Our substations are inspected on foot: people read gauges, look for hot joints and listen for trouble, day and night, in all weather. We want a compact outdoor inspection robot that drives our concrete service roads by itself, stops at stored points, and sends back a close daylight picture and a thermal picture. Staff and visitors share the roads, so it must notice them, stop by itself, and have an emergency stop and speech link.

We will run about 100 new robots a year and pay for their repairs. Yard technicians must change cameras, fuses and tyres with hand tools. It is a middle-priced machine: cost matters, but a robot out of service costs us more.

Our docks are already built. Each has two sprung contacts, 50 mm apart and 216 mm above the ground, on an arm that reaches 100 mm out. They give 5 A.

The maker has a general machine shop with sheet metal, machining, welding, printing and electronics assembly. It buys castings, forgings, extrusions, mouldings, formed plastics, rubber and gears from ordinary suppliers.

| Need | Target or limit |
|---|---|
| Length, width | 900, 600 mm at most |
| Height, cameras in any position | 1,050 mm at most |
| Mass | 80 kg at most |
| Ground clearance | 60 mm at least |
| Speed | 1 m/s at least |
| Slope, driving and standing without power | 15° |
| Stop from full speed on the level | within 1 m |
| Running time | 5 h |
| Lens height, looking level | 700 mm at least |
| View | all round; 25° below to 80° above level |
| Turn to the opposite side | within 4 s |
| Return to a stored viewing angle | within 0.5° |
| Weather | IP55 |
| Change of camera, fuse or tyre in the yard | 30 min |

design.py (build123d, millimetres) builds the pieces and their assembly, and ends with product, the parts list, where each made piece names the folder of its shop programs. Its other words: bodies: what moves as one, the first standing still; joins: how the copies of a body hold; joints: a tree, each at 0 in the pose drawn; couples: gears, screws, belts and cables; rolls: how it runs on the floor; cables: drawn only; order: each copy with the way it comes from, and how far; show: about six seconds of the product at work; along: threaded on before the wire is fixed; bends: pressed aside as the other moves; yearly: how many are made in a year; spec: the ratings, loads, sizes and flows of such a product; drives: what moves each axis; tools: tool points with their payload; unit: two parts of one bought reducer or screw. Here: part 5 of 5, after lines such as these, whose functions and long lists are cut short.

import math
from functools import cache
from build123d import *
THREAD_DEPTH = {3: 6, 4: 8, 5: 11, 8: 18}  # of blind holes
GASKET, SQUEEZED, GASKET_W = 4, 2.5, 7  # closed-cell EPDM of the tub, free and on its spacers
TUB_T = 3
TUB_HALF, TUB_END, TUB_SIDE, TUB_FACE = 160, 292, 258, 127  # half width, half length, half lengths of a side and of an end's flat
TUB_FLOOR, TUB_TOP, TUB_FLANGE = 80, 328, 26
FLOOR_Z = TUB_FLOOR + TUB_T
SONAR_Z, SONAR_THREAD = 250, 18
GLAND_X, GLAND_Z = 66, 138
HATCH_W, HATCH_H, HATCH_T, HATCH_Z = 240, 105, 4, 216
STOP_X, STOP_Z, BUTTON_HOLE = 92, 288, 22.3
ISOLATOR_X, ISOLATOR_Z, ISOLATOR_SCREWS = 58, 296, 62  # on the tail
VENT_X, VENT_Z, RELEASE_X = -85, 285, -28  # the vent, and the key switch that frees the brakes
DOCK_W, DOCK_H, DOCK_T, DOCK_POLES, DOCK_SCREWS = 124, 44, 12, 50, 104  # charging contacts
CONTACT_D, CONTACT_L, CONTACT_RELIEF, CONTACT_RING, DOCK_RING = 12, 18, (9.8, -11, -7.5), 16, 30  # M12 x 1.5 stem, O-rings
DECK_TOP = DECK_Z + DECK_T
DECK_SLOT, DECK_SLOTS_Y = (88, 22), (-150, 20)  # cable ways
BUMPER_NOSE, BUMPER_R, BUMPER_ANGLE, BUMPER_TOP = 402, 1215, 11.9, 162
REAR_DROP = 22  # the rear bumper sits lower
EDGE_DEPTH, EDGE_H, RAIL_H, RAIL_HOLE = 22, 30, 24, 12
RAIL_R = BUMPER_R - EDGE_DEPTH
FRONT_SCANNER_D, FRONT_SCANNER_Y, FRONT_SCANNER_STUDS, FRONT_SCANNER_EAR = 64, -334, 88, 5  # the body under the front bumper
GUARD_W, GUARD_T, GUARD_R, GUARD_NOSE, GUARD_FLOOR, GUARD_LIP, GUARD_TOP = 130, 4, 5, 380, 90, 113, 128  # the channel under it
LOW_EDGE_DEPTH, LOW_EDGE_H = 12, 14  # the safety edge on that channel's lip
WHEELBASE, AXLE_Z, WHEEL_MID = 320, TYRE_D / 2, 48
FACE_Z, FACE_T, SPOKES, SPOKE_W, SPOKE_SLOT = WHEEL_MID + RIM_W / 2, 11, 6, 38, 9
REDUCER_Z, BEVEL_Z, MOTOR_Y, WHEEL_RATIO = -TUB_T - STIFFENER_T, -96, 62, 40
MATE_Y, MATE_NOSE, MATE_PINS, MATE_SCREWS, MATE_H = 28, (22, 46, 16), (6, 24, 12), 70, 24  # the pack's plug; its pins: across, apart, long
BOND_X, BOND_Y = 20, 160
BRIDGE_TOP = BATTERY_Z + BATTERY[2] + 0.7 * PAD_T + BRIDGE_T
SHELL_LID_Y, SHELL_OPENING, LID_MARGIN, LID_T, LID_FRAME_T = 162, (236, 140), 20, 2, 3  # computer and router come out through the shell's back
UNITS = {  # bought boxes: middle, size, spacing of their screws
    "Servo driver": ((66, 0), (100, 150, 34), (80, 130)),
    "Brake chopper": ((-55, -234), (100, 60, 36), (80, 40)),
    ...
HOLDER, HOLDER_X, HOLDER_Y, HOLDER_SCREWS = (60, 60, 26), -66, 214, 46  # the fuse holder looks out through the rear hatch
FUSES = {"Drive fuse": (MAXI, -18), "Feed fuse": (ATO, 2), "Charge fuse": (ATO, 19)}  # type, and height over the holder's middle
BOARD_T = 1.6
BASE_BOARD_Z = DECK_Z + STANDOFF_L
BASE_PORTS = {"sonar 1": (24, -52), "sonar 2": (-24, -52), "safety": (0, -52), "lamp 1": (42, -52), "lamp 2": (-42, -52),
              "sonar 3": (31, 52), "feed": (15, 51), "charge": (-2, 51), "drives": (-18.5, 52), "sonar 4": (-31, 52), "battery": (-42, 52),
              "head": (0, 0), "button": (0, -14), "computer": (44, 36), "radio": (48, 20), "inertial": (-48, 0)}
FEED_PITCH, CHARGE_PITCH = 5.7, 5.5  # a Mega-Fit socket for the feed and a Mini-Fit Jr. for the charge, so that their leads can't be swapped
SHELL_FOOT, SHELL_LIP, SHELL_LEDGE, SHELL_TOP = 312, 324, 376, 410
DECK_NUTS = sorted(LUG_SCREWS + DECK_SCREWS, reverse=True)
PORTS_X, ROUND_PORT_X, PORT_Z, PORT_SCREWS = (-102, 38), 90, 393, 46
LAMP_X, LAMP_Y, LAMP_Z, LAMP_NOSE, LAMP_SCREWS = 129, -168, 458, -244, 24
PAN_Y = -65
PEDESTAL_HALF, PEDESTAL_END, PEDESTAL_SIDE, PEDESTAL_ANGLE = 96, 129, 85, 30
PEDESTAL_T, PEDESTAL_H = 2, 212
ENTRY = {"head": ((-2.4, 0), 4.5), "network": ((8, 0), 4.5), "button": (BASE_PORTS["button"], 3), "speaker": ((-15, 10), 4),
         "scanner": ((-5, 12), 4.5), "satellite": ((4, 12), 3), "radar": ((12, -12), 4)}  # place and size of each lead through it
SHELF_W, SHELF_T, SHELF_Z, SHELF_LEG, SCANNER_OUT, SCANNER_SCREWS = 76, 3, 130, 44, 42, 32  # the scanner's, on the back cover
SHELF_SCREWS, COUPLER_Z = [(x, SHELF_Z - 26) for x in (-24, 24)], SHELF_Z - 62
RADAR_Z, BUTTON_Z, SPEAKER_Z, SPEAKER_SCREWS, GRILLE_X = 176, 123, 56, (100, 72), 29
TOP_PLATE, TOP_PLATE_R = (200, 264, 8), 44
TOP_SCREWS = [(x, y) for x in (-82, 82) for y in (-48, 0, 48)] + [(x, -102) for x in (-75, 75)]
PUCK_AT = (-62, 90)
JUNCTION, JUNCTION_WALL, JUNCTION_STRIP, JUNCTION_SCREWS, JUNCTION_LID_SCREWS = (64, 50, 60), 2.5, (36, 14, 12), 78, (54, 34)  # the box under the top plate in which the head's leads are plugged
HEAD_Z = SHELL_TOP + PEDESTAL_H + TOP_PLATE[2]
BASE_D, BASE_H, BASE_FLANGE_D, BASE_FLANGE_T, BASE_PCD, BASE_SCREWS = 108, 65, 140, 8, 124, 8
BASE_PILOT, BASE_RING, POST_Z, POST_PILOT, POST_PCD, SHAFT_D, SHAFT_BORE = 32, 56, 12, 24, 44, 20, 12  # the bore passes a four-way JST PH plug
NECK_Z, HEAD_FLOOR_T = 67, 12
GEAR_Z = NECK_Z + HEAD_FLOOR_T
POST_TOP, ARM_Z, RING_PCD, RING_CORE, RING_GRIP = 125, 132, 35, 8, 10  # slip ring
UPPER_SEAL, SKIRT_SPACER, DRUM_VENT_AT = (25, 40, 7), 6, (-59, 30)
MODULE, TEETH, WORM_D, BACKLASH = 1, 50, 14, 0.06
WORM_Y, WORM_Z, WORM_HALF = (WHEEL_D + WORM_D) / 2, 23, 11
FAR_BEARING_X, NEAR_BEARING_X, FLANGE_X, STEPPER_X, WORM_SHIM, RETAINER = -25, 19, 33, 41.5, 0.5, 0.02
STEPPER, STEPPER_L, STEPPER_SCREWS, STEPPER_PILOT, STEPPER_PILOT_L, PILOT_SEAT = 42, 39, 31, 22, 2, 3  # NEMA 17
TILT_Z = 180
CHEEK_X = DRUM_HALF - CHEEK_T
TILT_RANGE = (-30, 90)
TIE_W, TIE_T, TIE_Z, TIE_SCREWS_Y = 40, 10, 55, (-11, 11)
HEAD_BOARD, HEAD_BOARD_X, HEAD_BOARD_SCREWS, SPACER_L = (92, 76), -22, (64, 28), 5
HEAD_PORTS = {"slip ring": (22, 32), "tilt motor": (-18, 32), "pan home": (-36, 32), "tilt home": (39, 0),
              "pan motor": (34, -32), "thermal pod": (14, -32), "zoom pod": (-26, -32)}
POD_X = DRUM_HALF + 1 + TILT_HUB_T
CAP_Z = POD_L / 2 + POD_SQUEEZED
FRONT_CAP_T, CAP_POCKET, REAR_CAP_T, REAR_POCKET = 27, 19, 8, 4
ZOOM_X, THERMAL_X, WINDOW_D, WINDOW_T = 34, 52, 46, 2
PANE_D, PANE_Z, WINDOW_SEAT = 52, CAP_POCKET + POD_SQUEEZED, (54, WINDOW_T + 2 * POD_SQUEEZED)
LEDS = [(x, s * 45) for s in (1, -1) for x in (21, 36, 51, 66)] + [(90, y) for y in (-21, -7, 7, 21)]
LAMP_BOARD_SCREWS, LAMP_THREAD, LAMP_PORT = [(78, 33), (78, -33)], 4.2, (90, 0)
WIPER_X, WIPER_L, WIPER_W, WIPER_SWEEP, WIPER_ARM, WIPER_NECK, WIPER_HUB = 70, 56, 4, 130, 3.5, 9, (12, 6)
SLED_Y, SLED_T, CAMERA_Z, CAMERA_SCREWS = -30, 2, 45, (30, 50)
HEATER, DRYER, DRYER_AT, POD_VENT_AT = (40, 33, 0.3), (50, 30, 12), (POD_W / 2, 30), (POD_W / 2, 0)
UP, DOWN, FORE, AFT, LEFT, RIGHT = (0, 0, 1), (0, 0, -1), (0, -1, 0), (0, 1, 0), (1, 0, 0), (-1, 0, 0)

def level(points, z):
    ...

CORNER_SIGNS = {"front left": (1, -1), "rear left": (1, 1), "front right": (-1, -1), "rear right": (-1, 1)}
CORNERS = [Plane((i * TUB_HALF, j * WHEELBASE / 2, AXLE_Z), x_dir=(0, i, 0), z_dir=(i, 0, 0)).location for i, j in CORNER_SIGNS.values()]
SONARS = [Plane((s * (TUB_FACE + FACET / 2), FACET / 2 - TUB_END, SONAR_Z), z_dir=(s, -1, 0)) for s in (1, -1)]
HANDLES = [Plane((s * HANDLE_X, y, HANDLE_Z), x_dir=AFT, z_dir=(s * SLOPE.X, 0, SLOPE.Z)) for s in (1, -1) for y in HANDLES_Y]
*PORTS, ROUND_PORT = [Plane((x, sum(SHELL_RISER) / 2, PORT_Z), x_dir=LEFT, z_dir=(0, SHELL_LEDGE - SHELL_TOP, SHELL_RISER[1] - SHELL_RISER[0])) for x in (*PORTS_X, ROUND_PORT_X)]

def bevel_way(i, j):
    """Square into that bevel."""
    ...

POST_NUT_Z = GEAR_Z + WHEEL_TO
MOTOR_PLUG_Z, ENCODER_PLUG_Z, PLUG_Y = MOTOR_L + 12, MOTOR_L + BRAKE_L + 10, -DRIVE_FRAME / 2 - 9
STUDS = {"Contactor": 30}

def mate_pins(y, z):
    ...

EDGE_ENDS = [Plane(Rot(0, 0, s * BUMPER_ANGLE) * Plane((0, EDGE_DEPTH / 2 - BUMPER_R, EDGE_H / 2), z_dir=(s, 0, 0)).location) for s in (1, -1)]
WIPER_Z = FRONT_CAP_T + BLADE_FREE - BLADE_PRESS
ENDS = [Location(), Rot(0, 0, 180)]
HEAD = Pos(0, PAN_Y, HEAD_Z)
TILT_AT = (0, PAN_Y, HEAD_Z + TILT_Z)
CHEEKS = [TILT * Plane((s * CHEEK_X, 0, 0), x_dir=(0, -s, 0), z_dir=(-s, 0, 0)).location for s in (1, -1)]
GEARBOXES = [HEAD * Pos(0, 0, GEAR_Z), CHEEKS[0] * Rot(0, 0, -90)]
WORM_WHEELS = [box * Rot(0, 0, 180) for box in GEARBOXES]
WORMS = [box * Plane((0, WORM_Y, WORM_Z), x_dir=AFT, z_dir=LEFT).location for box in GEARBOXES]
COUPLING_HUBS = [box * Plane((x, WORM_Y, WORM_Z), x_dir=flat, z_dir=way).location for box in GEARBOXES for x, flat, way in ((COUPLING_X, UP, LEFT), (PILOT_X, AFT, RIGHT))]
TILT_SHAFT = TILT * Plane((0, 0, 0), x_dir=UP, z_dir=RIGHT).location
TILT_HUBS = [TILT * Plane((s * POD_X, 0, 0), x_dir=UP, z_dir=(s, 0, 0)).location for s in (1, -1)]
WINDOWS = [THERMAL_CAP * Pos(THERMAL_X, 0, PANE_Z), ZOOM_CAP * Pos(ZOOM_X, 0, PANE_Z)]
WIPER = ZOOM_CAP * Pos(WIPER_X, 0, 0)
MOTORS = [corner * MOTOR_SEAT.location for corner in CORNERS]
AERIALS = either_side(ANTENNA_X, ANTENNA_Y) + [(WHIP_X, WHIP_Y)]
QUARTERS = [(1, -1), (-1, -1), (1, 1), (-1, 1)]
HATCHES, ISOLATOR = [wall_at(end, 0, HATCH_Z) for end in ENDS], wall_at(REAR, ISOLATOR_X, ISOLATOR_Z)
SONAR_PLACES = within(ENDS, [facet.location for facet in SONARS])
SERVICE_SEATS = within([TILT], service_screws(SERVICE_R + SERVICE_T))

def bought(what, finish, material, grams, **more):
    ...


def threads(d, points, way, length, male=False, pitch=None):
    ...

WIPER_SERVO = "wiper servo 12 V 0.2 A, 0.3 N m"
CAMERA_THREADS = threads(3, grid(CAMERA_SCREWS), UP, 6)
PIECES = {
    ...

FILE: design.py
    "Video server": bought("network video encoder 12 V 2 W with lamp and wiper outputs", "grey paint", "aluminium", 55, threads=CAMERA_THREADS),
    "Glass window": bought("coated stepped window 52 x 6.4", "#30362e plastic", "glass", 28), "Germanium window": bought("germanium window 52 x 2", "#453a38 plastic", "glass", 23),
    "Window heater": bought("self-limiting PTC foil heater 12 V 1 W, self-adhesive ring 40 x 33", "#b8732a plastic", "PET", 0.3),
    "Desiccant": bought("silica gel 12 g in a perforated polycarbonate case, self-adhesive", "white plastic", "PC", 16),
    "Lamp lens": bought("LED collimator lens 11.4 mm", "#aeb8d4 plastic", "PC", 0.5),
    "Wiper motor": bought(WIPER_SERVO, "black plastic", "PA6-GF30", 16), "Wiper shaft": bought(WIPER_SERVO, "stainless steel", "stainless steel 303", 4),
}
PIECES["Head floor"]["threads"] = threads(12, level([DRUM_VENT_AT], 0), UP, HEAD_FLOOR_T, pitch=1.5)
PIECES["Pan post"]["threads"] = threads(SHAFT_D, [(0, 0, POST_NUT_Z - 0.5)], UP, 8.5, male=True, pitch=1)
PIECES["Charging contact"]["threads"] = threads(CONTACT_D, [(0, 0, -CONTACT_L)], UP, CONTACT_L + CONTACT_RELIEF[1], male=True, pitch=1.5)
PIECES["Charging contact"]["threads"] += threads(5, [(0, 0, -CONTACT_L)], UP, THREAD_DEPTH[5])


# Cables

RED, DARK, GREY, BLUE, ORANGE = "red rubber", "black rubber", "grey rubber", "blue rubber", "orange rubber"


def cable(d, finish, *route, body="chassis"):
    """A cable along corners, each rounded as widely as it can be up to four diameters; a body's name in the route holds from there on."""
    corners = []
    for item in route:
        if isinstance(item, str):
            body = item
        else:
            corners.append((body, Vector(item)))
    legs = [b - a for (_, a), (_, b) in zip(corners, corners[1:])]
    through = [(*corners[0], legs[0])]
    for k, (owner, p) in enumerate(corners[1:-1]):
        a, b = legs[k], legs[k + 1]
        room = min(a.length / (2 if k else 1), b.length / (2 if k < len(legs) - 2 else 1)) - 0.3
        reach = min(4 * d * math.tan(math.radians(a.get_angle(b) / 2)), room)
        through += [(owner, p - a.normalized() * reach, a), (owner, p + b.normalized() * reach, b)]
    through.append((*corners[-1], legs[-1]))
    return {"d": d, "finish": finish, "through": [[owner, [round(v, 2) for v in p], [round(v, 4) for v in way.normalized()]] for owner, p, way in through]}


def top_of(name, z):
    return z + UNITS[name][1][2] + (8 if name in STUDS else 0)


DRIVER_TOP, RELAY_TOP, RADIO_TOP = top_of("Servo driver", BRIDGE_TOP), top_of("Safety relay", FLOOR_Z), top_of("Radio router", DECK_TOP)
FUSE_TOP, FUSE_SIDE, CONTACTOR_TOP, POWER_Y = HATCH_Z + HOLDER[1] / 2, HOLDER_X + HOLDER[0] / 2, top_of("Contactor", FLOOR_Z), UNITS["Contactor"][0][1]
JUNCTION_Z, DRIVER_END, RAIL_Z = SHELL_TOP + PEDESTAL_H - JUNCTION[2], UNITS["Servo driver"][1][1] / 2, BUMPER_TOP - TUB_T - RAIL_H / 2
MATE_TOP, ISOLATOR_Y, COMPUTER_Y = BRIDGE_TOP + MATE_H, TUB_END - 38, UNITS["Computer"][0][1] - UNITS["Computer"][1][1] / 2
LOOP_Z, HIGH_Z, AERIAL_Z, PLUG_X = 374, 394, SHELL_TOP - 12, TUB_HALF + BEVEL_Z - PLUG_Y
FRONT_SLOT, REAR_SLOT = DECK_SLOTS_Y
RADIO_FRONT, COMPUTER_TOP = SHELL_LID_Y - UNITS["Radio router"][1][1] / 2, top_of("Computer", DECK_TOP)
(_, PLUS_Y, _), (_, MINUS_Y, _) = mate_pins(MATE_Y, 0)
DOCK_STUD_Z, DOCK_LOOP_Z = ISOLATOR_Z + 13, 130
DOCK_Y, SCANNER_Y = TUB_END + SQUEEZED + HATCH_T + DOCK_T - CONTACT_L - 5, PAN_Y + PEDESTAL_END + SCANNER_OUT


def to_board(port, z=LOOP_Z, dx=0):
    """Down onto a socket of the base board."""
    x, y = BASE_PORTS[port]
    return [(x + dx, PAN_Y + y, z), (x + dx, PAN_Y + y, BASE_BOARD_Z + BOARD_T)]


def by_slot(port, z, dx=0):
    """From the height z in the tub, up through the nearer grommet and over to a socket."""
    x, y = BASE_PORTS[port]
    return [(x + dx, REAR_SLOT if y > 0 else FRONT_SLOT, h) for h in (z, LOOP_Z)] + to_board(port, dx=dx)


def entry(lead, z):
    """Over or under that lead's hole in the board's lid."""
    x, y = ENTRY[lead][0]
    return (x, PAN_Y + y, z)


def to_computer(lead, z):
    """From the height z down through the board's lid and back to the computer's front."""
    x = ENTRY[lead][0][0]
    return [entry(lead, z), entry(lead, HIGH_Z), (x, COMPUTER_Y - 20, HIGH_Z), (x, COMPUTER_Y - 20, 352), (x, COMPUTER_Y, 352)]


def from_edge(j, drop):
    """From a safety edge through its rail and the gland."""
    rail_z, z = RAIL_Z - drop, GLAND_Z - drop
    x, start = j * GLAND_X, BUMPER_NOSE - BUMPER_R + math.sqrt(RAIL_R ** 2 - GLAND_X ** 2)
    return [(x, j * start, rail_z), (x, j * 358, rail_z), (x, j * 334, z), (x, j * 264, z)]


def from_dock(s):
    """From a charging contact down into a loop, which lets the hatch be laid aside."""
    return [(s * DOCK_POLES / 2, y, z) for y, z in ((DOCK_Y, HATCH_Z), (266, HATCH_Z), (266, DOCK_LOOP_Z))]


def in_head(*points):
    return [Vector(TILT_AT) + Vector(p) for p in points]


def to_head_board(port, z):
    """Up from the height z to a socket of the head board."""
    x, y = HEAD_PORTS[port]
    return in_head(*((HEAD_BOARD_X + x, -y, h) for h in (z, TIE_Z - TIE_T / 2 - SPACER_L - BOARD_T)))


def in_pod(s, *points):
    """Points (outward, back, up) from the pod's hub."""
    return in_head(*((s * (POD_X + x), y, z) for x, y, z in points))


def pod_lead(s, port, slot_x):
    """From the head board in a free loop to the shaft's slot, along its bore and down onto the pod's video server."""
    return cable(4.5, DARK, *to_head_board(port, 24)[::-1], *in_head((HEAD_BOARD_X + HEAD_PORTS[port][0], 62, 14)), "pods",
                 *in_head((slot_x, 61, -30), (slot_x, 31, -30), (slot_x, 30, 0), (slot_x, 0, 0)), *in_pod(s, (40, 0, 0), (40, 34, 0), (40, 34, SERVER_TOP)), body="head")


SERVER_TOP, GEAR_DROP = SLED_Y + 14, GEAR_Z - TILT_Z
SONAR_TAIL = Vector(SONARS[0].from_local_coords((0, 0, -30)))
SOCKET_X = STEPPER_X + STEPPER_L - 6.5

# Rails:  battery 25.6 V, 29.2 at the end of a charge: pack with its own 80 A fuse - drawer plug - isolator - 60 A fuse - contactor - both servo drivers (2 x 12 A each, 25 A peak for seconds), in 10 mm2.
#         From the isolator through the 10 A fuse, in 2.5 mm2: base board (6 A). With the isolator off all three fuses are dead, and they pull straight out through the rear hatch.
#         The board's fuses reset themselves, so nothing on it is changed in the field: head (1.5 A); safety relay with contactor, front scanner, radar and steppers (2 A);
#         the drivers' logic and brakes (2 A); its own converters (1.5 A); through a transistor switch, the computer (2.6 A; 41 W with the scanner, speaker and microphone that it feeds).
#         12 V, 2 A, base board: radio router, spotlights, charge relay.  5 V, 1 A: its controller, sonars, inertial unit.
#         12 V, 2 A and 5 V, 1 A, head board: the pods; its controller and both home sensors.
# Each wheel motor and its brake: one 7 mm cable from the servo driver of its side; its encoder: one 5 mm cable to the same driver. CAN joins the drivers, the safety relay and the pack's BMS to the base board.
# Braking: a chopper on the drivers' own terminals, in 2.5 mm2, holds the bus at 30 V, under the converters' 32, when the pack takes no charge or the contactor is open.
#         It takes 270 W; the rated slope returns 190 W before losses, a safety ramp on it 265 W, and about 60 W are left for long. Its thermostat has the drivers stop.
# Both steppers: their driver modules on the head board, 1.5 A a phase, on a supply of their own that passes a contact of the safety relay. The head homes again after every stop.
# The head's two supplies, RS-485 and Ethernet pass the slip ring.
# Each pod: one cable with 12 V and Ethernet to its video server, which feeds camera and window heater, and in the right pod the lamp board and the wiper.
# The ends that are threaded through the post or the tilt shaft have JST PH plugs of two and four ways, set one behind the other. The pods' leads are laid in the shaft on the bench.
#         The slip ring's drop through the bare post, ahead of its sleeve, and are plugged in the junction box through the pedestal's open back.
# Stopping: the stop button, the safety edges (the low one ends the front one's loop) and the stop fields of front scanner and radar go to the safety relay. It has the drivers ramp down at 1 m/s2,
#         and 1.2 s later drops the contactor and the steppers' supply: the wheels' brakes fall in, the worms hold, the computer stays on.
#         The scanner watches the lane 120 over the ground; the radar watches it from the bumper up to the head's top, from 55 before the bumper on.
#         The relay switches their fields by the drivers' safe speed. Up to 1.1 m/s, which takes 0.7 m to stop, the stop field is 1 m; the warning field (2 m) slows the robot to 0.3 m/s, which takes 75 mm.
#         At that speed the stop field ends 130 before the bumper. A change of grade of 15 degrees stays 220 before it in the scanner's plane, so the robot creeps onto and off its slopes.
#         Backward and on the spot the relay allows 0.15 m/s, from which it stops in 16 mm, within an edge's 22.
#         It mutes an edge or the field while the drivers report travel away from it, and is reset over CAN, so the robot backs off by itself; the stop button is never muted.
#         With the contactor open, the key switch on the tail has the drivers lift the brakes, for pushing.
# Charging, 5 A: dock contacts - the isolator's second pole - 7.5 A fuse - the base board's relay - its feed; both leads of the charge plug are AWG 16. A diode behind a 1.1 A self-resetting fuse lies across the relay:
#         it lets the dock wake a pack that has cut off, keeps the contacts dead, and passes only a trickle of the charge while the relay is open.
#         The pack's BMS counts the charge and reports it with its cells' temperature; at 20% the robot goes back to the dock. The pack's minus is bonded to the tub at one stud.
CABLES = [
    cable(6, RED, (0, PLUS_Y, MATE_TOP), (0, PLUS_Y, 275), (-20, 120, 275), (-20, 195, 275), (-47, POWER_Y, ISOLATOR_Z), (-47, ISOLATOR_Y, ISOLATOR_Z)),
    cable(6, RED, (-69, ISOLATOR_Y, ISOLATOR_Z), (-69, POWER_Y, ISOLATOR_Z), (-69, POWER_Y, FUSE_TOP)),
    cable(6, RED, (FUSE_SIDE, POWER_Y, 198), (50, POWER_Y, 198), (50, POWER_Y, CONTACTOR_TOP)),
    cable(6, RED, (80, POWER_Y, CONTACTOR_TOP), (80, POWER_Y, 278), (28, 202, 278), (28, 64, 278), (28, 64, DRIVER_TOP)),
    cable(6, DARK, (0, MINUS_Y, MATE_TOP), (0, MINUS_Y, 276), (38, 2, 276), (38, 2, DRIVER_TOP)),
    *[cable(d, finish, (26, y, DRIVER_TOP), (26, y, 288), (-26, y, 288), (-26, y, DRIVER_TOP)) for d, finish, y in ((6, RED, -10), (6, DARK, -24), (4, BLUE, -50))],
    *[cable(d, finish, (i * PLUG_X, j * (WHEELBASE / 2 - 10), AXLE_Z + MOTOR_Y + z), (i * PLUG_X, j * y, AXLE_Z + MOTOR_Y + z), (i * PLUG_X, j * y, DRIVER_TOP))
      for i, j in CORNER_SIGNS.values() for d, finish, y, z in ((7, ORANGE, 58, MOTOR_PLUG_Z), (5, "green rubber", 36, ENCODER_PLUG_Z))],
    cable(3.5, RED, (FUSE_SIDE, 220, 218), (12, 220, 218), (12, 220, 301), *by_slot("feed", 301, -FEED_PITCH / 2)),
    cable(3.5, DARK, *by_slot("feed", DRIVER_TOP, FEED_PITCH / 2)),
    cable(3.5, RED, *from_dock(-1), *((-DOCK_POLES / 2, 240, z) for z in (DOCK_LOOP_Z, DOCK_STUD_Z)), (-52, 240, DOCK_STUD_Z), (-52, ISOLATOR_Y, DOCK_STUD_Z)),
    cable(3.5, RED, (-64, ISOLATOR_Y, DOCK_STUD_Z), (-64, 234, DOCK_STUD_Z), (-88, 234, DOCK_STUD_Z), (-88, 234, FUSE_TOP)),
    cable(3, RED, (FUSE_SIDE, 230, 235), (-5, 230, 235), (-5, 230, 316), *by_slot("charge", 316, -CHARGE_PITCH / 2)),
    cable(3, DARK, *from_dock(1), (1, 258, DOCK_LOOP_Z), (1, 258, 316), *by_slot("charge", 316, CHARGE_PITCH / 2)),
    cable(3, BLUE, (-7, MATE_Y, MATE_TOP), (-7, MATE_Y, 290), *by_slot("battery", 290, 5)[:2], *to_board("battery")),
    cable(3, GREY, (-RELEASE_X, TUB_END - 22, ISOLATOR_Z), (-RELEASE_X, 246, ISOLATOR_Z), (-RELEASE_X, 246, 240), (-RELEASE_X, DRIVER_END, 240)),
    cable(4, BLUE, *by_slot("drives", DRIVER_TOP)),
    cable(4, "green rubber", (BOND_X, 70, DRIVER_TOP), (BOND_X, 70, 270), (BOND_X, BOND_Y, 270), (BOND_X, BOND_Y, TUB_FLOOR + 11)),
    *[cable(4, GREY, (s * SONAR_TAIL.X, SONAR_TAIL.Y, SONAR_Z), (s * 97, -230.2, SONAR_Z), (s * 24, -230.2, SONAR_Z), *by_slot(port, SONAR_Z)) for s, port in ((1, "sonar 1"), (-1, "sonar 2"))],
    *[cable(4, GREY, (s * SONAR_TAIL.X, -SONAR_TAIL.Y, SONAR_Z), (s * 106, 239.2, SONAR_Z), (s * 106, 239.2, 312), (s * 31, 205.2, 312), *by_slot(port, 312)) for s, port in ((1, "sonar 3"), (-1, "sonar 4"))],
    cable(4, GREY, (12, -222, RELAY_TOP), (12, -222, 200), *by_slot("safety", 200)),
    cable(4, RED, (STOP_X, 36 - TUB_END, STOP_Z), (STOP_X, -215, STOP_Z), (STOP_X, -215, RELAY_TOP)),
    cable(4, GREY, (24, -212, RELAY_TOP), (24, -212, 240), (24, -DRIVER_END, 240)),
    cable(7, ORANGE, (-24, -215, top_of("Brake chopper", FLOOR_Z)), (-24, -215, 236), (-24, -DRIVER_END, 236)),
    cable(4, BLUE, (FRONT_SCANNER_D / 2, FRONT_SCANNER_Y, GLAND_Z), *((GLAND_X, y, z) for y, z in ((FRONT_SCANNER_Y, GLAND_Z), (-270, GLAND_Z), (-270, 170), (-240, 170), (-240, RELAY_TOP)))),
    cable(4, DARK, *from_edge(-1, 0), (-GLAND_X, -264, 175), (40, -256, 175), (40, -256, RELAY_TOP)),
    cable(2.5, DARK, *((x, y, GUARD_LIP - LOW_EDGE_H / 2) for x, y in ((-GUARD_W / 2, -GUARD_NOSE - 4), (-77, -GUARD_NOSE - 4), (-77, -322))), (-77, -322, RAIL_Z), (-70, -360, RAIL_Z), (-70, -378, RAIL_Z)),
    cable(4, DARK, *from_edge(1, REAR_DROP), (142, 264, 100), (142, -245, 100), (105, -245, 100)),
    cable(4, GREY, (93, POWER_Y, 100), (135, POWER_Y, 100), (135, -225, 100), (105, -225, 100)),
    cable(5, DARK, *to_board("computer", 364)[::-1], (BASE_PORTS["computer"][0], 55, 364), (28, 85, 364), (28, COMPUTER_Y, 364)),
    cable(3.5, DARK, *to_board("radio")[::-1], (84, PAN_Y + BASE_PORTS["radio"][1], LOOP_Z), (84, 125, LOOP_Z), (84, 125, RADIO_TOP)),
    cable(5, BLUE, (64, 190, RADIO_TOP), (64, 190, HIGH_Z), (30, 190, HIGH_Z), (30, 190, COMPUTER_TOP)),
    cable(3, GREY, (-90, PAN_Y, top_of("Inertial unit", DECK_TOP)), (-90, PAN_Y, LOOP_Z), *to_board("inertial")),
    *[cable(3, DARK, (x, y, AERIAL_Z), (x, y, 385), (socket, y, 385), (socket, 150, 385), (socket, 150, RADIO_TOP)) for (x, y), socket in zip(AERIALS, (106, 98, 90))],
    *[cable(4, DARK, (s * LAMP_X, LAMP_Y, SHELL_TOP), (s * LAMP_X, LAMP_Y, 380), *to_board(port, 380)) for s, port in ((1, "lamp 1"), (-1, "lamp 2"))],
    cable(4, BLUE, *(PORTS[0].from_local_coords((0, 0, z)) for z in (-18, -34)), (PORTS_X[0], -181, 343), (108, -181, 343), (108, RADIO_FRONT, 343)),
    cable(4, BLUE, *(PORTS[1].from_local_coords((0, 0, z)) for z in (-18, -33)), (80, -181.7, 376.9), (80, -181.7, 349), (80, RADIO_FRONT, 349)),
    cable(4, BLUE, *(ROUND_PORT.from_local_coords((0, 0, z)) for z in (-14, -33)), (ROUND_PORT_X, -181.7, 349), (ROUND_PORT_X, RADIO_FRONT, 349)),
    cable(4.5, BLUE, (0, SCANNER_Y, SHELL_TOP + SHELF_Z), *((0, y, SHELL_TOP + COUPLER_Z) for y in (SCANNER_Y, PAN_Y + PEDESTAL_END + 14))),
    cable(4.5, BLUE, *((0, y, SHELL_TOP + COUPLER_Z) for y in (PAN_Y + PEDESTAL_END - 16, 20)), *to_computer("scanner", SHELL_TOP + COUPLER_Z)),
    cable(4, DARK, (-15, PAN_Y - PEDESTAL_END + 38, SHELL_TOP + SPEAKER_Z), *to_computer("speaker", SHELL_TOP + SPEAKER_Z)),
    cable(4, GREY, (0, PAN_Y - PEDESTAL_END + 22, SHELL_TOP + RADAR_Z), (0, -140, SHELL_TOP + RADAR_Z), (24, -140, 490), entry("radar", 490), entry("radar", HIGH_Z),
          (12, FRONT_SLOT, HIGH_Z), (12, FRONT_SLOT, 220), (40, -228, 220), (40, -228, RELAY_TOP)),
    cable(3, DARK, (0, PAN_Y - PEDESTAL_END + 22, SHELL_TOP + BUTTON_Z), *to_board("button", SHELL_TOP + BUTTON_Z)),
    cable(3, DARK, (PUCK_AT[0], PAN_Y + PUCK_AT[1], HEAD_Z - TOP_PLATE[2]), (PUCK_AT[0], PAN_Y + PUCK_AT[1], 460), *to_computer("satellite", 460)),
    *[cable(4.5, finish, (x, PAN_Y, HEAD_Z + POST_TOP - RING_GRIP), (x, PAN_Y, JUNCTION_Z + JUNCTION_STRIP[2])) for finish, x in ((DARK, -2.4), (BLUE, 2.4))],
    cable(4.5, DARK, (-14, PAN_Y, JUNCTION_Z), (-14, PAN_Y, 520), *to_board("head", 480, -2.4)),
    cable(4.5, BLUE, (14, PAN_Y, JUNCTION_Z), (14, PAN_Y, 520), entry("network", 480), entry("network", HIGH_Z), (78, PAN_Y, HIGH_Z), (78, 175, HIGH_Z), (78, 175, RADIO_TOP)),
    cable(5, DARK, *in_head((0, -11, ARM_Z + 14 - TILT_Z)), *to_head_board("slip ring", ARM_Z + 14 - TILT_Z), body="head"),
    cable(4, GREY, *in_head((CHEEK_X - WORM_Z - 27, -WORM_Y - 4, -SOCKET_X)), *to_head_board("tilt motor", -SOCKET_X), body="head"),
    cable(4, GREY, *in_head((SOCKET_X, WORM_Y, GEAR_DROP + WORM_Z + 27), (SOCKET_X, WORM_Y, -38), (36, WORM_Y, -38)), *to_head_board("pan motor", -10), body="head"),
    cable(2.5, GREY, *in_head((-38, 0, GEAR_DROP + 1.6), (-58, 0, GEAR_DROP + 1.6)), *to_head_board("pan home", GEAR_DROP + 1.6), body="head"),
    cable(2.5, GREY, *in_head((CHEEK_X - 3, 0, 36.5), (37, 0, 36.5), (37, 0, 18)), *to_head_board("tilt home", 18), body="head"),
    pod_lead(1, "thermal pod", -16), pod_lead(-1, "zoom pod", -24),
    *[cable(3, DARK, *in_pod(s, (55, 36 - CAMERA_Z, 15), (55, 64, 15), (55, 64, SERVER_TOP)), body="pods") for s in (1, -1)],
    *[cable(0.6, RED, *in_pod(s, (x, HEATER[2] - CAP_Z - PANE_Z, 19.5), (x, -90, 19.5), (x, -90, 34), (x, 50, 34), (x, 50, SERVER_TOP)), body="pods")
      for s, x in ((1, THERMAL_X), (-1, ZOOM_X))],
    cable(3, RED, *in_pod(-1, (LAMP_PORT[0], BOARD_T - CAP_Z - CAP_POCKET, 0), (LAMP_PORT[0], 62, 0), (68, 62, 0), (68, 62, SERVER_TOP)), body="pods"),
    cable(3, GREY, *in_pod(-1, (WIPER_X, 26 - CAP_Z - CAP_POCKET, 0), (WIPER_X, 34, 0), (WIPER_X, 34, SERVER_TOP)), body="pods"),
]


# Bodies, joins and the order of assembly

def some(name, count=1, k=0):
    """The k-th set of so many copies."""
    return [f"{name}-{k * count + n}" for n in range(1, count + 1)]


def each(k, *names):
    return [f"{name}-{k + 1}" for name in names]


def put(copies, *moves):
    """A step; moves are (way, how far), from the place outward."""
    copies = [copies] if isinstance(copies, str) else copies
    if len(moves) == 1:
        return {"put": copies, "from": [round(v, 4) for v in Vector(moves[0][0])], "travel": moves[0][1]}
    return {"put": copies, **({"path": [[round(v, 3) for v in Vector(way) * far] for way, far in moves]} if moves else {})}

def group(name, steps, *moves):
    """Built aside, then put in."""
    return [{"group": name, "steps": steps}, put("@" + name, *moves)]


def way_in(place, way=UP):
    """A direction of that frame, in the product."""
    return Plane(place).from_local_coords(way) - place.position


OUT_OF_TUB = (UP, 330)


def sealed(name, count, k, move):
    """Screws that go in with their bonded washers on."""
    return [put(some(f"{name} seal", count, k), move), put(some(name, count, k), move)]


def drive_steps(k):
    out, keyed = way_in(CORNERS[k]), way_in(CORNERS[k], LEFT)
    bearings = [each(2 * k + n, "Axle bearing outer", "Axle bearing inner") for n in (0, 1)]
    return [
        *group(f"axle unit {k + 1}", [
            put(each(k, "Axle housing")), put(bearings[0], (out, 70)), put(each(k, "Outer spacer"), (out, 70)), put(each(k, "Inner spacer"), (out, 70)),
            put(bearings[1], (out, 40)), put(each(k, "Circlip"), (out, 30)), put(each(k, "Axle"), (-out, 90)), put(each(k, "Drive key"), (keyed, 60)),
            put(each(k, "Hub key"), (keyed, 4), (out, 40)), put(each(k, "Axle seal"), (out, 40)), put(each(k, "Housing O-ring"), (-out, 60))], (out, 70)),
        *sealed("Housing screw", 4, k, (out, 90)),
        put(each(k, "Reducer", "Reducer output", "Reducer input"), (-out, 42), OUT_OF_TUB), *sealed("Reducer screw", 4, k, (out, 100)),
        put(each(k, "Wheel motor", "Wheel rotor", "Wheel brake", "Wheel encoder"), (UP, 200)), put(some("Motor screw", 4, k), (UP, 200))]


def wheel_steps(k):
    out = (way_in(CORNERS[k]), 100)
    return [*(put(each(k, name), out) for name in ("Wheel hub", "Axle washer", "Axle screw", "Rim", "Tyre", "Wheel face")), put(some("Wheel bolt", SPOKES, k), out)]


def land_steps(k):
    return group(f"land {k + 1}", [put(each(k, "Gasket land")), put(each(len(DECK_NUTS) + k, "Deck nut"), (DOWN, 20))], (UP, 30))


def end_steps(k):
    """Sonars, gland and bumper of one end."""
    out, steps = way_in(ENDS[k], FORE), []
    for n in (2 * k, 2 * k + 1):
        steps += [put(each(n, "Sonar"), (way_in(SONAR_PLACES[n]), 80)), put(each(n, "Sonar nut"), (-way_in(SONAR_PLACES[n]), 34), OUT_OF_TUB)]
    studs = [put(some("Scanner stud", 2), (DOWN, 70))] * (k == 0)
    return [*steps, put(each(k, "Gland"), (out, 60)), put(each(k, "Gland nut"), (-out, 30), OUT_OF_TUB),
            *group(f"bumper {k + 1}", [put(each(k, "Bumper plate")), put(each(k, "Bumper rail"), (DOWN, 70)), put(some("Bumper rib", 2, k), (DOWN, 70)), *studs,
                                       put(each(k, "Safety edge"), (out, 60)), put(some("Edge cap", 2, k), (DOWN, 70)), put(some("Edge cap screw", 2, k), (UP, 30)),
                                       *[put(each(2 * k + n, "Edge plug screw"), (way_in(ENDS[k], end.z_dir), 30)) for n, end in enumerate(EDGE_ENDS)]], (out, 60)),
            put(some("Bumper screw", 6)[2:] if k else some("Bumper screw", 2), (out, 140))]


def worm_steps(k):
    """Each hub is tightened on its shaft on the bench; the coupling then plugs together inside the block."""
    along, up = way_in(GEARBOXES[k], LEFT), way_in(GEARBOXES[k])
    hubs = [[put(each(n, "Coupling hub"), (way_in(COUPLING_HUBS[n]), 20)), put(each(n, "Worm set screw"), (way_in(COUPLING_HUBS[n], LEFT), 40))] for n in (2 * k, 2 * k + 1)]
    return [
        *group(f"worm drive {k + 1}", [
            put(each(k, "Worm block")),
            *group(f"worm {k + 1}", [put(each(k, "Worm")), put(each(k, "Far bearing outer", "Far bearing inner"), (-along, 20)),
                                     put(each(k, "Near bearing outer", "Near bearing inner"), (along, 20)), *hubs[0]], (along, 90)),
            *(put(each(k, name), (along, 40)) for name in ("Coupling disc", "Worm spacer", "Worm shim")),
            *group(f"stepper {k + 1}", [put(each(k, "Stepper", "Stepper rotor")), *hubs[1]], (along, 50)),
            put(some("Stepper screw", 4, k), (-along, 100))], (way_in(GEARBOXES[k], AFT), 120)),
        put(some("Block dowel", 2, k), (up, 200)), put(some("Worm block screw", 3, k), (up, 200))]


def sensor_steps(k):
    up = (way_in(GEARBOXES[k]), 30)
    return [put(each(k, "Home sensor"), up), put(some("Sensor screw", 2, k), up)]


def flagged_wheel(k, move):
    return group(f"flagged wheel {k + 1}", [put(each(k, "Worm wheel")), put(each(k, "Home flag"), (-way_in(GEARBOXES[k]), 30))], move)


def cheek_steps(k):
    return [put(each(k, "Cheek")), put(each(k, "Tilt seal"), (-way_in(CHEEKS[k]), 20))]


def hatch_steps(k):
    out = way_in(HATCHES[k])
    dock = [put(some("Dock nut", 2), (FORE, 20)),
            *group("dock", [put("Contact block-1"), put(some("Contact O-ring", 2), (AFT, 20)), put(some("Charging contact", 2), (AFT, 30)), put(some("Contact nut", 2), (FORE, 20)),
                            put(some("Contact screw", 2), (FORE, 30)), put(some("Block O-ring", 2), (FORE, 30))], (AFT, 40)),
            put(some("Block screw", 2), (AFT, 40))]
    return [*group(f"hatch {k + 1}", [put(("Hatch-1", "Rear hatch-1")[k]), put(each(k, "Hatch gasket"), (-out, 20)), put(some("Hatch spacer", 5, k), (-out, 20)), *dock * k], (out, 140)),
            put(some("Hatch screw", 5, k), (out, 140))]


def pod_steps(k):
    out, camera, cap = way_in(TILT_HUBS[k]), ("Thermal camera-1", "Zoom camera-1")[k], ("Thermal cap-1", "Zoom cap-1")[k]
    (inner, outer), pane = some("Window gasket", 2, k), ("Germanium window-1", "Glass window-1")[k]
    glazing = [put(cap), *(put(copies, (AFT, 40)) for copies in (outer, pane, inner, each(k, "Window plate"), some("Window screw", 4, k), each(k, "Window heater")))]
    lamp_and_wiper = [
        put(some("Lamp lens", len(LEDS)), (FORE, 20)), put("Lamp cover-1", (FORE, 20)), put("Lamp board-1", (AFT, 40)), put(some("Lamp board screw", 2), (AFT, 40)), put("Wiper O-ring-1", (AFT, 40)),
        put(["Wiper motor-1", "Wiper shaft-1"], (AFT, 50)), put(some("Wiper screw", 2), (AFT, 50)),
        *group("wiper", [put("Wiper arm-1"), put("Wiper blade-1", (way_in(WIPER, RIGHT), 20))], (FORE, 20)), put("Wiper set screw-1", (DOWN, 90))]
    return [
        put(each(k, "Shaft bung"), (out, 30)),
        *group(f"pod {k + 1}", [
            put(each(k, "Pod body")), put(each(k, "Shaft O-ring"), (-out, 20)), put(each(k, "Tilt hub"), (-out, 20)), put(some("Pod screw", 4, k), (-out, 30)),
            put(each(k, "Pod gasket"), (FORE, 60)), *group(f"front cap {k + 1}", glazing + lamp_and_wiper * k, (FORE, 60)), put(some("Front cap screw", 4, k), (FORE, 60))], (out, 200)),
        put(each(k, "Hub set screw"), (way_in(TILT_HUBS[k], FORE), 400)),
        *group(f"sled {k + 1}", [put(each(k, "Sled")), put(some("Sled foot", 2, k), (UP, 40)), put([camera, f"Video server-{k + 1}"], (UP, 60)),
                                 put(some("Camera screw", 4, k) + some("Camera screw", 4, k + 2), (DOWN, 40))], (AFT, 420)),
        *sealed("Sled screw", 2, k, (DOWN, 30)), put(each(k + 2, "Pod gasket"), (AFT, 30)),
        *group(f"rear cap {k + 1}", [put(each(k, "Rear cap")), put(each(k, "Pod vent"), (AFT, 30)), put(each(k, "Pod vent nut"), (FORE, 30)), put(each(k, "Desiccant"), (FORE, 30))], (AFT, 30)),
        put(some("Rear cap screw", 4, k), (AFT, 30))]


# Tub, bumpers and pedestal are welded and coated before anything is screwed to them. The robot stands on trestles until its wheels are on.
# All screws but those in nylon-insert nuts and on terminals have a dry locking coat, which also seals the tapped holes that go through a wall.
# Each cable is laid and plugged before the cover over it goes on; the steps leave that out
# The pedestal's back stays off until the satellite antenna's lead and, in the junction box, the slip ring's are plugged; the scanner's is plugged on its coupler as the back goes on.
ORDER = [
    put("Tub-1"), put(some("Belly nut", 6), OUT_OF_TUB),
    *[step for k, way in enumerate((RIGHT, LEFT)) for step in (put(some("Deck nut", 6, k), (DOWN, 5), (way, 30), (UP, 40)), put(some("Belly nut", 2, k + 3), (UP, 5), (way, 30), OUT_OF_TUB))],
    *group("front wall", [put("Front wall-1"), put(some("Bumper nut", 4) + some("Wall nut", 5), (AFT, 60)), *land_steps(0)], (FORE, 60)),
    *group("rear wall", [put("Rear wall-1"), put(some("Bumper nut", 4, 1) + some("Wall nut", 12)[5:], (FORE, 60)), *land_steps(1)], (AFT, 60)),
    *group("bridge", [put("Battery bridge-1"), put(some("Plug nut", 2), (DOWN, 150))], OUT_OF_TUB),
    *group("fuse bracket", [put("Fuse bracket-1"), put(some("Holder nut", 2), (FORE, 30))], OUT_OF_TUB),
    *[put(each(k, "Stiffener"), (UP, 8), (way, 25), OUT_OF_TUB) for k, way in enumerate((RIGHT, LEFT))],
    put("Stud seal-1", (DOWN, 30)), put("Bonding stud-1", (DOWN, 30)), put("Bonding nut-1", OUT_OF_TUB),
    put("Gland-3", (FORE, 60)), put("Gland nut-8", (AFT, 30), OUT_OF_TUB), *end_steps(0), *end_steps(1), put("Front scanner-1", (DOWN, 100)), put(some("Scanner nut", 2), (DOWN, 100)),
    *group("guard", [put("Scanner guard-1"), put("Low edge-1", (FORE, 30))], (DOWN, 70)), put(some("Guard screw", 2), (FORE, 140)),
    put("Vent-1", (AFT, 140)), put("Gland nut-3", (FORE, 30), OUT_OF_TUB), put("Brake release-1", (AFT, 140)), put("Panel nut-4", (FORE, 30), OUT_OF_TUB),
    *[step for k in range(4) for step in drive_steps(k)],
    put(["Brake chopper-1", "Contactor-1", "Safety relay-1"], OUT_OF_TUB), *sealed("Floor screw", 12, 0, (DOWN, 30)), put("Fuse holder-1", (AFT, 220)), put(some("Holder screw", 2), (AFT, 220)),
    put("Stop button-1", (FORE, 160)), put("Panel nut-1", (AFT, 40), OUT_OF_TUB), put(["Isolator-1", "Isolator knob-1"], (AFT, 160)), put(some("Isolator screw", 2), (AFT, 140)),
    put("Battery plug-1", OUT_OF_TUB), put(some("Plug screw", 2), OUT_OF_TUB),
    put(some("Servo driver", 2), OUT_OF_TUB), put(some("Driver screw", 8) + some("Battery pad", 2), (DOWN, 170)),
    put("Deck gasket-1", (UP, 30)), put(some("Deck spacer", 14), (UP, 30)),
    *group("deck", [put("Deck-1"), put("Deck seal-1", (UP, 20)), put(some("Standoff", 4) + some("Unit nut", 12), (DOWN, 20)), put(some("Grommet", 2) + some("Lug dowel", 8), (UP, 20)),
                    put(some("Pillar", 4), (UP, 20)), put(some("Pillar screw", 4), (DOWN, 30)),
                    put(["Computer-1", "Radio router-1", "Inertial unit-1"], (UP, 100)), put(some("Unit screw", 12), (UP, 100)),
                    put("Base board-1", (UP, 100)), put(some("Base board screw", 4), (UP, 100))], (UP, 40)),
    put(some("Deck screw", 6) + some("Handle lug", 8), (UP, 120)), put(some("Lug screw", 8), (UP, 120)),
    *group("shell", [
        put("Shell-1"), put("Coaming-1", (UP, 30)), *[put(some(name, count, k), (HANDLES[2 * k].z_dir, 100)) for name, count in (("Handle seal", 4), ("Lift label", 2)) for k in (0, 1)],
        *group("lid frame", [put("Lid frame-1"), put(some("Lid nut", 8), (DOWN, 20))], (DOWN, 120)),
        put(some("Service port", 2), (PORTS[0].z_dir, 140)), put(some("Port screw", 4), (PORTS[0].z_dir, 140)), put(some("Port nut", 4), (-PORTS[0].z_dir, 20), (DOWN, 110)),
        put("Round port-1", (ROUND_PORT.z_dir, 140)), put("Round port nut-1", (-ROUND_PORT.z_dir, 30), (DOWN, 110)),
        *[put(each(k, "Spotlight", "Spotlight lens"), (UP, 30)) for k in (0, 1)], put(some("Lamp backing", 2), (DOWN, 120)), put(some("Lamp screw", 4), (DOWN, 120)),
        put(some("Antenna", 2), (UP, 120)), put(["Whip-1", "Whip base-1"], (UP, 280)), put(some("Gland nut", 3, 1), (DOWN, 120))], (UP, 130)),
    *[put(some(name, count, k), (HANDLES[2 * k].z_dir, 100)) for name, count in (("Handle sleeve", 4), ("Handle", 2), ("Handle screw", 4)) for k in (0, 1)],
    *group("shell lid", [put("Shell lid-1"), put("Lid gasket-1", (DOWN, 20)), put(some("Lid spacer", 8), (DOWN, 20))], (UP, 280)), put(some("Lid screw", 8), (UP, 280)),
    put(some("Pillar washer", 4), (UP, 280)),
    *group("pedestal", [
        put("Pedestal foot-1"), put("Pedestal side-1", (LEFT, 40)), put("Pedestal side-2", (RIGHT, 40)), put("Pedestal frame-1", (UP, 30)),
        *[put(some("Cover nut", 3, k), (bevel_way(*q), 20), ((0, q[1], 0), 80)) for k, q in enumerate(QUARTERS)],
        *group("front cover", [put("Pedestal front-1"), put(["Radar-1", "Talk button-1"], (FORE, 50)), put(["Panel nut-2", "Panel nut-3"], (AFT, 70))], (FORE, 80)),
        *[put(some("Cover screw", 3, k), (-bevel_way(*QUARTERS[k]), 60)) for k in (0, 1)]], (UP, 280)),
    put(some("Top bolt", 4), (UP, 280)), put("Speaker-1", (UP, 6), (AFT, 26), (UP, 280)), put(some("Speaker screw", 6), (FORE, 240)),
    *group("board lid", [put("Board lid-1"), put("Cable entry-1", (UP, 20)), put(some("Board lid spacer", 4), (DOWN, 20))], (UP, 280)), put(some("Board lid screw", 4), (UP, 280)),
    *group("top plate", [put("Top plate-1"), put("Satellite antenna-1", (UP, 30)), put("Junction box-1", (DOWN, 30)), put(some("Junction screw", 2), (DOWN, 80))], (UP, 120)),
    put(some("Top plate screw", len(TOP_SCREWS)), (UP, 80)),
    put("Battery-1", (DOWN, 200)), *[put(each(k, "Battery catch"), (way, 16), (DOWN, 40)) for k, way in enumerate((RIGHT, LEFT))], put(some("Catch screw", 2), (DOWN, 40)),
    *group("belly plate", [put("Belly plate-1"), put("Belly gasket-1", (UP, 20)), put(some("Belly spacer", 10), (UP, 20))], (DOWN, 40)), put(some("Belly screw", 10), (DOWN, 40)),
    put(each(0, *FUSES), (AFT, 200)), *hatch_steps(0), *hatch_steps(1), *[step for k in range(4) for step in wheel_steps(k)],
    *group("head base", [put("Head base-1"), put("Base O-ring-1", (DOWN, 20))], (UP, 60)), put(some("Head screw", BASE_SCREWS), (UP, 90)),
    put("Pan post-1", (UP, 90)), put(some("Post screw", 4), (UP, 140)), put("Pan seal-1", (UP, 90)),
    *group("pan hub", [put("Pan hub-1"), put(["Pan bearing cup-1", "Pan bearing cone-1"], (DOWN, 30)), put(["Pan bearing cup-2", "Pan bearing cone-2"], (UP, 30)),
                       put("Head floor-1", (UP, 20)), put(some("Pan hub screw", 4), (UP, 30)), put("Upper pan seal-1", (UP, 30)), *sensor_steps(0),
                       put("Drum vent-1", (DOWN, 60)), put("Skirt gasket-1", (FORE, 20)), put("Skirt gasket-2", (AFT, 20)), put(some("Skirt spacer", 2), (AFT, 20)),
                       *[put(some("Cheek dowel", 2, k), (way, 20)) for k, way in enumerate((LEFT, RIGHT))]], (UP, 120)),
    put("Pan spacer-1", (UP, 70)), put("Pan shim-1", (UP, 60)), put("Wheel key-1", (RIGHT, 3), (UP, 60)), *flagged_wheel(0, (UP, 60)), put("Lock nut-1", (UP, 40)),
    put("Wheel set screw-1", (way_in(WORM_WHEELS[0], AFT), 160)), *worm_steps(0),
    *group("ring bracket", [put("Ring bracket-1"), put(some("Bracket nut", 2), (AFT, 100))], (UP, 80)), put(some("Bracket screw", 2), (UP, 90)),
    *group("slip ring", [put(["Slip ring-1", "Slip ring core-1"]), put("Core sleeve-1", (DOWN, 20))], (UP, 40)), put(some("Slip ring screw", 3), (UP, 40)),
    put("Junction lid-1", (AFT, 2), (DOWN, 8), (AFT, 460)), put(some("Junction lid screw", 4), (AFT, 460)),
    *group("back cover", [put("Pedestal back-1"), put(some("Shelf nut", 2), (FORE, 60)), put("Scanner coupler-1", (AFT, 40)), put("Gland nut-7", (FORE, 60)),
                          *group("scanner", [put("Scanner shelf-1"), put("Scanner-1", (UP, 20)), put(some("Scanner screw", 2), (DOWN, 60))], (AFT, 60)),
                          put(some("Shelf screw", 2), (AFT, 100))], (AFT, 400)),
    *[put(some("Cover screw", 3, k), (-bevel_way(*QUARTERS[k]), 300)) for k in (2, 3)],
    *group("tilt drive", [
        *cheek_steps(0), put("Stop pin-1", (LEFT, 20)), *sensor_steps(1),
        *group("tilt shaft", [put("Tilt shaft-1"), put("Slot liner-1", (way_in(TILT_SHAFT, AFT), 20)), put("Wheel key-2", (UP, 20)), *flagged_wheel(1, (LEFT, 80)),
                              put("Wheel set screw-2", (way_in(WORM_WHEELS[1], AFT), 40)), put("Tilt spacer-1", (LEFT, 50)),
                              *[put(each(k, "Tilt bearing outer", "Tilt bearing inner"), (way, 50)) for k, way in enumerate((LEFT, RIGHT))]], (RIGHT, 70)),
        *worm_steps(1),
        *group("tie bar", [put("Tie bar-1"), put(some("Board spacer", 4), (DOWN, 20)), put("Head board-1", (DOWN, 20)), put(some("Head board screw", 4), (DOWN, 30))], (UP, 60)),
        put(some("Cheek screw seal", 5)[3:], (LEFT, 50)), put(some("Cheek screw", 5)[3:], (LEFT, 50))], (LEFT, 380)),
    *sealed("Cheek screw", 3, 0, (LEFT, 200)), put("Hood gasket-1", (RIGHT, 350)), put("Hood-1", (RIGHT, 350)), put("Hood gasket-2", (RIGHT, 200)),
    *group("cheek", cheek_steps(1), (RIGHT, 200)), *sealed("Cheek screw", 5, 1, (RIGHT, 200)),
    *sealed("Hood screw", 2, 0, (FORE, 300)), *sealed("Hood screw", 2, 1, (AFT, 420)),
    *[put(each(k, "Tilt key"), (UP, 6), (way, 40)) for k, way in enumerate((LEFT, RIGHT))], *pod_steps(0), *pod_steps(1),
    *group("service cover", [put("Service cover-1"), put("Service gasket-1", (FORE, 40)), *[put(each(k, "Service spacer"), (-way_in(seat), 40)) for k, seat in enumerate(SERVICE_SEATS)]], (AFT, 420)),
    *[step for k, seat in enumerate(SERVICE_SEATS) for step in sealed("Service screw", 1, k, (way_in(seat), 420))],
]

WORM_PARTS = ("Worm", "Far bearing inner", "Near bearing inner", "Coupling disc", "Stepper rotor")
GEARBOX_PARTS = ("Worm block", "Far bearing outer", "Near bearing outer", "Worm spacer", "Worm shim", "Stepper", "Home sensor")
BODIES = {
    "chassis": ["Tub-1"],
    **{f"{corner} wheel": each(k, "Axle", "Hub key", "Drive key", "Inner spacer", "Wheel hub", "Axle washer", "Axle screw", "Rim", "Tyre", "Wheel face", "Reducer output")
       + some("Axle bearing inner", 2, k) + some("Wheel bolt", SPOKES, k) for k, corner in enumerate(CORNER_SIGNS)},
    **{f"{corner} rotor": each(k, "Wheel rotor", "Reducer input") for k, corner in enumerate(CORNER_SIGNS)},
    "head": each(0, "Head floor", "Pan hub", "Ring bracket", "Slip ring", "Tie bar", "Head board", "Hood", "Stop pin", "Service cover", "Service gasket", "Upper pan seal", "Drum vent")
    + each(0, *GEARBOX_PARTS) + each(1, *GEARBOX_PARTS)
    + [copy for name, count in (("Pan bearing cup", 2), ("Pan hub screw", 4), ("Sensor screw", 4), ("Worm block screw", 6), ("Stepper screw", 8), ("Bracket nut", 2),
                                ("Bracket screw", 2), ("Slip ring screw", 3), ("Cheek", 2), ("Cheek screw", 10), ("Tilt bearing outer", 2), ("Tilt seal", 2),
                                ("Board spacer", 4), ("Head board screw", 4), ("Hood gasket", 2), ("Hood screw", 4), ("Hood screw seal", 4), ("Cheek screw seal", 10),
                                ("Service spacer", 4), ("Service screw", 4), ("Service screw seal", 4), ("Cheek dowel", 4), ("Block dowel", 4),
                                ("Skirt gasket", 2), ("Skirt spacer", 2)) for copy in some(name, count)],
    **{f"{axis} worm": each(k, *WORM_PARTS) + some("Coupling hub", 2, k) + some("Worm set screw", 2, k) for k, axis in enumerate(("pan", "tilt"))},
    "pods": each(0, "Tilt shaft", "Slot liner", "Tilt spacer", "Thermal cap", "Zoom cap", "Germanium window", "Glass window", "Thermal camera", "Zoom camera", "Lamp board", "Lamp cover", "Wiper motor", "Wiper O-ring")
    + each(1, "Worm wheel", "Wheel key", "Wheel set screw", "Home flag")
    + [copy for name, count in (("Tilt bearing inner", 2), ("Tilt key", 2), ("Tilt hub", 2), ("Hub set screw", 2), ("Pod screw", 8), ("Pod body", 2), ("Pod gasket", 4), ("Rear cap", 2),
                                ("Front cap screw", 8), ("Rear cap screw", 8), ("Sled", 2), ("Video server", 2), ("Camera screw", 16),
                                ("Window gasket", 4), ("Window plate", 2), ("Window screw", 8), ("Pod vent", 2), ("Pod vent nut", 2),
                                ("Lamp board screw", 2), ("Lamp lens", len(LEDS)), ("Wiper screw", 2), ("Shaft O-ring", 2),
                                ("Sled foot", 4), ("Sled screw", 4), ("Sled screw seal", 4), ("Shaft bung", 2), ("Desiccant", 2), ("Window heater", 2)) for copy in some(name, count)],
    "wiper": each(0, "Wiper arm", "Wiper shaft", "Wiper blade", "Wiper set screw"),
}


def joined(copies, host, how):
    return [[copy, host, how] for copy in copies]


JOINS = [
    # The studs are stud welded, the rest is TIG; the pedestal's frame is welded from underneath, so the top plate lies flat.
    *joined(["Front wall-1", "Rear wall-1", "Battery bridge-1", "Fuse bracket-1"], "Tub-1", "weld"),
    *[[f"Gasket land-{k + 1}", host, "weld"] for k, wall in enumerate(("Front wall-1", "Rear wall-1")) for host in (wall, "Tub-1")], *joined(some("Scanner stud", 2), "Bumper plate-1", "weld"),
    *[join for k in (0, 1) for join in joined(each(k, "Bumper rail") + some("Bumper rib", 2, k), f"Bumper plate-{k + 1}", "weld")],
    *joined(some("Pedestal side", 2), "Pedestal foot-1", "weld"), *joined(some("Pedestal side", 2), "Pedestal frame-1", "weld"),
    # Clinch nuts and standoffs hold by the sheet that flows into their knurl and undercut, not by interference
    *joined(some("Deck nut", 12) + some("Belly nut", 10), "Tub-1", "press"), *joined(some("Bumper nut", 4) + some("Wall nut", 5), "Front wall-1", "press"),
    *joined(some("Bumper nut", 4, 1) + some("Wall nut", 12)[5:], "Rear wall-1", "press"), *joined(some("Dock nut", 2), "Rear hatch-1", "press"),
    *joined(some("Standoff", 4), "Deck-1", "press"), *joined(some("Bracket nut", 2), "Ring bracket-1", "press"), *joined(some("Shelf nut", 2), "Pedestal back-1", "press"),
    *[[f"Deck nut-{len(DECK_NUTS) + n}", f"Gasket land-{n}", "press"] for n in (1, 2)], *joined(some("Plug nut", 2), "Battery bridge-1", "press"),
    *joined(some("Unit nut", 12), "Deck-1", "press"), *joined(some("Lid nut", 8), "Lid frame-1", "press"), *joined(some("Holder nut", 2), "Fuse bracket-1", "press"),
    *[join for k, (i, _) in enumerate(QUARTERS) for join in joined(some("Cover nut", 3, k), "Pedestal side-1" if i > 0 else "Pedestal side-2", "press")],
    *joined(some("Battery pad", 2), "Battery bridge-1", "glue"), *joined(some("Belly spacer", 10) + ["Belly gasket-1"], "Belly plate-1", "glue"),
    *[join for k, hatch in enumerate(("Hatch-1", "Rear hatch-1")) for join in joined(some("Hatch spacer", 5, k) + each(k, "Hatch gasket"), hatch, "glue")],
    ["Deck gasket-1", "Tub-1", "glue"], ["Low edge-1", "Scanner guard-1", "glue"], ["Service gasket-1", "Service cover-1", "glue"], *joined(["Lid frame-1"] + some("Lift label", 4), "Shell-1", "glue"),
    *joined(some("Lid spacer", 8) + ["Lid gasket-1"], "Shell lid-1", "glue"), *joined(some("Board lid spacer", 4), "Board lid-1", "glue"),
    # A tyre is stretched 2.5% onto its rim, and the wheel's bolts clamp its beads between the rim's flange and the wheel's face: 60 N m wet
    *[join for k in range(4) for join in (
        *joined(some("Axle bearing inner", 2, k) + each(k, "Hub key", "Drive key"), f"Axle-{k + 1}", "press"),
        each(k, "Axle seal", "Axle housing") + ["press"], each(k, "Tyre", "Rim") + ["press"])],
    ["Pan seal-1", "Head base-1", "press"], ["Wheel key-1", "Pan post-1", "press"], *joined(some("Pan bearing cup", 2), "Pan hub-1", "press"),
    *joined(["Tilt bearing inner-2", "Wheel key-2"] + some("Tilt key", 2) + some("Shaft bung", 2), "Tilt shaft-1", "press"), ["Tilt bearing inner-1", "Tilt shaft-1", "glue"],
    *joined(["Stop pin-1"] + some("Block dowel", 2, 1), "Cheek-1", "press"), *joined(["Upper pan seal-1"] + some("Block dowel", 2) + some("Cheek dowel", 4), "Head floor-1", "press"),
    *joined(["Pan post-1", "Slip ring core-1"], "Core sleeve-1", "press"), *joined(some("Lug dowel", 8), "Deck-1", "press"),
    *[join for k in (0, 1) for join in (
        each(k, "Safety edge", "Bumper rail") + ["glue"], each(k, "Home flag", "Worm wheel") + ["press"], each(k, "Tilt seal", "Cheek") + ["press"],
        *joined(each(k, "Far bearing inner", "Near bearing inner"), f"Worm-{k + 1}", "press"),
        *joined(each(k, "Far bearing outer", "Near bearing outer"), f"Worm block-{k + 1}", "glue"), *joined(some("Sled foot", 2, k), f"Sled-{k + 1}", "press"),
        each(k, "Desiccant", "Rear cap") + ["glue"])],
    ["Window heater-1", "Germanium window-1", "glue"], ["Window heater-2", "Glass window-1", "glue"],
    *joined(some("Skirt gasket", 2), "Head floor-1", "glue"), *joined(each(0, *FUSES), "Fuse holder-1", "clamp"),
    *joined(some("Lamp lens", len(LEDS)) + ["Lamp cover-1"], "Zoom cap-1", "glue"), ["Wiper blade-1", "Wiper arm-1", "glue"], ["Slot liner-1", "Tilt shaft-1", "glue"],
]


def hinge(name, on, moves, place, **more):
    return {"name": name, "type": "hinge", "on": on, "moves": moves, "at": list(place.position), "axis": [round(v, 6) for v in way_in(place)], **more}


product = {
    "name": "Substation inspection robot",
    "yearly": 100,
    "pieces": PIECES,
    "bodies": BODIES,
    "joins": JOINS,
    "joints": [
        *[hinge(f"{corner} wheel", "chassis", f"{corner} wheel", Plane(place.position, z_dir=LEFT).location) for corner, place in zip(CORNER_SIGNS, CORNERS)],
        *[hinge(f"{corner} rotor", "chassis", f"{corner} rotor", place) for corner, place in zip(CORNER_SIGNS, MOTORS)],
        hinge("pan", "chassis", "head", HEAD * Pos(0, 0, NECK_Z)), hinge("pan worm", "head", "pan worm", WORMS[0]),
        hinge("tilt", "head", "pods", TILT_SHAFT, range=list(TILT_RANGE)), hinge("tilt worm", "head", "tilt worm", WORMS[1]),
        hinge("wiper", "pods", "wiper", WIPER * Pos(0, 0, WIPER_Z), range=[-WIPER_SWEEP, 0]),
    ],
    "couples": [
        *[{"follows": f"{corner} rotor", "drive": f"{corner} wheel", "ratio": i * WHEEL_RATIO, "between": each(k, "Reducer input", "Reducer output"), "unit": True}
          for k, (corner, (i, _)) in enumerate(CORNER_SIGNS.items())],
        {"follows": "pan worm", "drive": "pan", "ratio": -TEETH, "between": ["Worm-1", "Worm wheel-1"]},
        {"follows": "tilt worm", "drive": "tilt", "ratio": TEETH, "between": ["Worm-2", "Worm wheel-2"]},
    ],
    "bends": [["Wiper blade-1", "Zoom cap-1"], ["Wiper blade-1", "Glass window-1"]],
    "rolls": {"along": list(FORE), "wheels": [[f"{corner} wheel", f"Tyre-{k + 1}"] for k, corner in enumerate(CORNER_SIGNS)]},
    "drives": [
        # 0.64 N m (1.3 peak) x 40 x 0.9; 3000 rpm / 40 = 75 rpm = 1.1 m/s. Rated for slopes of 15 degrees, and for 1 m/s2.
        # Each brake gives 16 to 18 N m at its wheel. Nose down on that slope, which pulls with 175 N, the rear tyres are unloaded and skid; the front pair alone gives 229 to 254 N,
        # all four 255 N wet and up to 280 N dry. That stops 1.1 m/s in 0.55 m without power, and stays under the 320 N at which the rear would lift.
        *[{"joint": f"{corner} wheel", "by": each(k, "Wheel motor", "Wheel rotor"), "rated": 23, "peak": 45, "speed": 450, "brake": True} for k, corner in enumerate(CORNER_SIGNS)],
        # 0.33 N m at 500 rpm, 0.38 at 250 rpm (0.45 holding) x 50 x 0.42; the worms lock themselves
        {"joint": "pan", "by": each(0, "Stepper", "Stepper rotor"), "rated": 7, "peak": 9, "speed": 60},
        {"joint": "tilt", "by": each(1, "Stepper", "Stepper rotor"), "rated": 8, "peak": 9, "speed": 30},
        {"joint": "wiper", "by": ["Wiper motor-1", "Wiper shaft-1"], "rated": 0.15, "peak": 0.3, "speed": 200},
    ],
    "tools": [{"on": "Zoom cap-1", "at": list(WINDOWS[1].position), "payload_kg": 0.5}],
    "cables": CABLES,
    "order": ORDER,
    "show": [
        {"move": {"roll": 500}, "seconds": 1.5},
        {"move": {"pan": 65, "tilt": 40}, "seconds": 1.4},
        {"light": True, "seconds": 0.4},
        {"move": {"pan": -10, "tilt": 75, "wiper": -WIPER_SWEEP}, "seconds": 1.4},
        {"move": {"pan": -70, "tilt": 20, "wiper": 0}, "seconds": 1.8},
        {"move": {"pan": 0, "tilt": 0, "roll": 900}, "seconds": 1.4},
    ],
    # Tub, shell, drum and pods are shut by gaskets and breathe through membrane vents; the pedestal holds only sealed units, sheds rain by laps and drains underneath.
    "spec": {"grams": 60000, "size": [500, 804, 885], "volts": 25.6, "watts": 160, "ip": 55, "run_hours": 5, "hot": {heater: 35 for heater in some("Window heater", 2)},
             "loads": [{"on": handle, "newtons": 510, "way": list(UP)} for handle in some("Handle", 4)]},
}
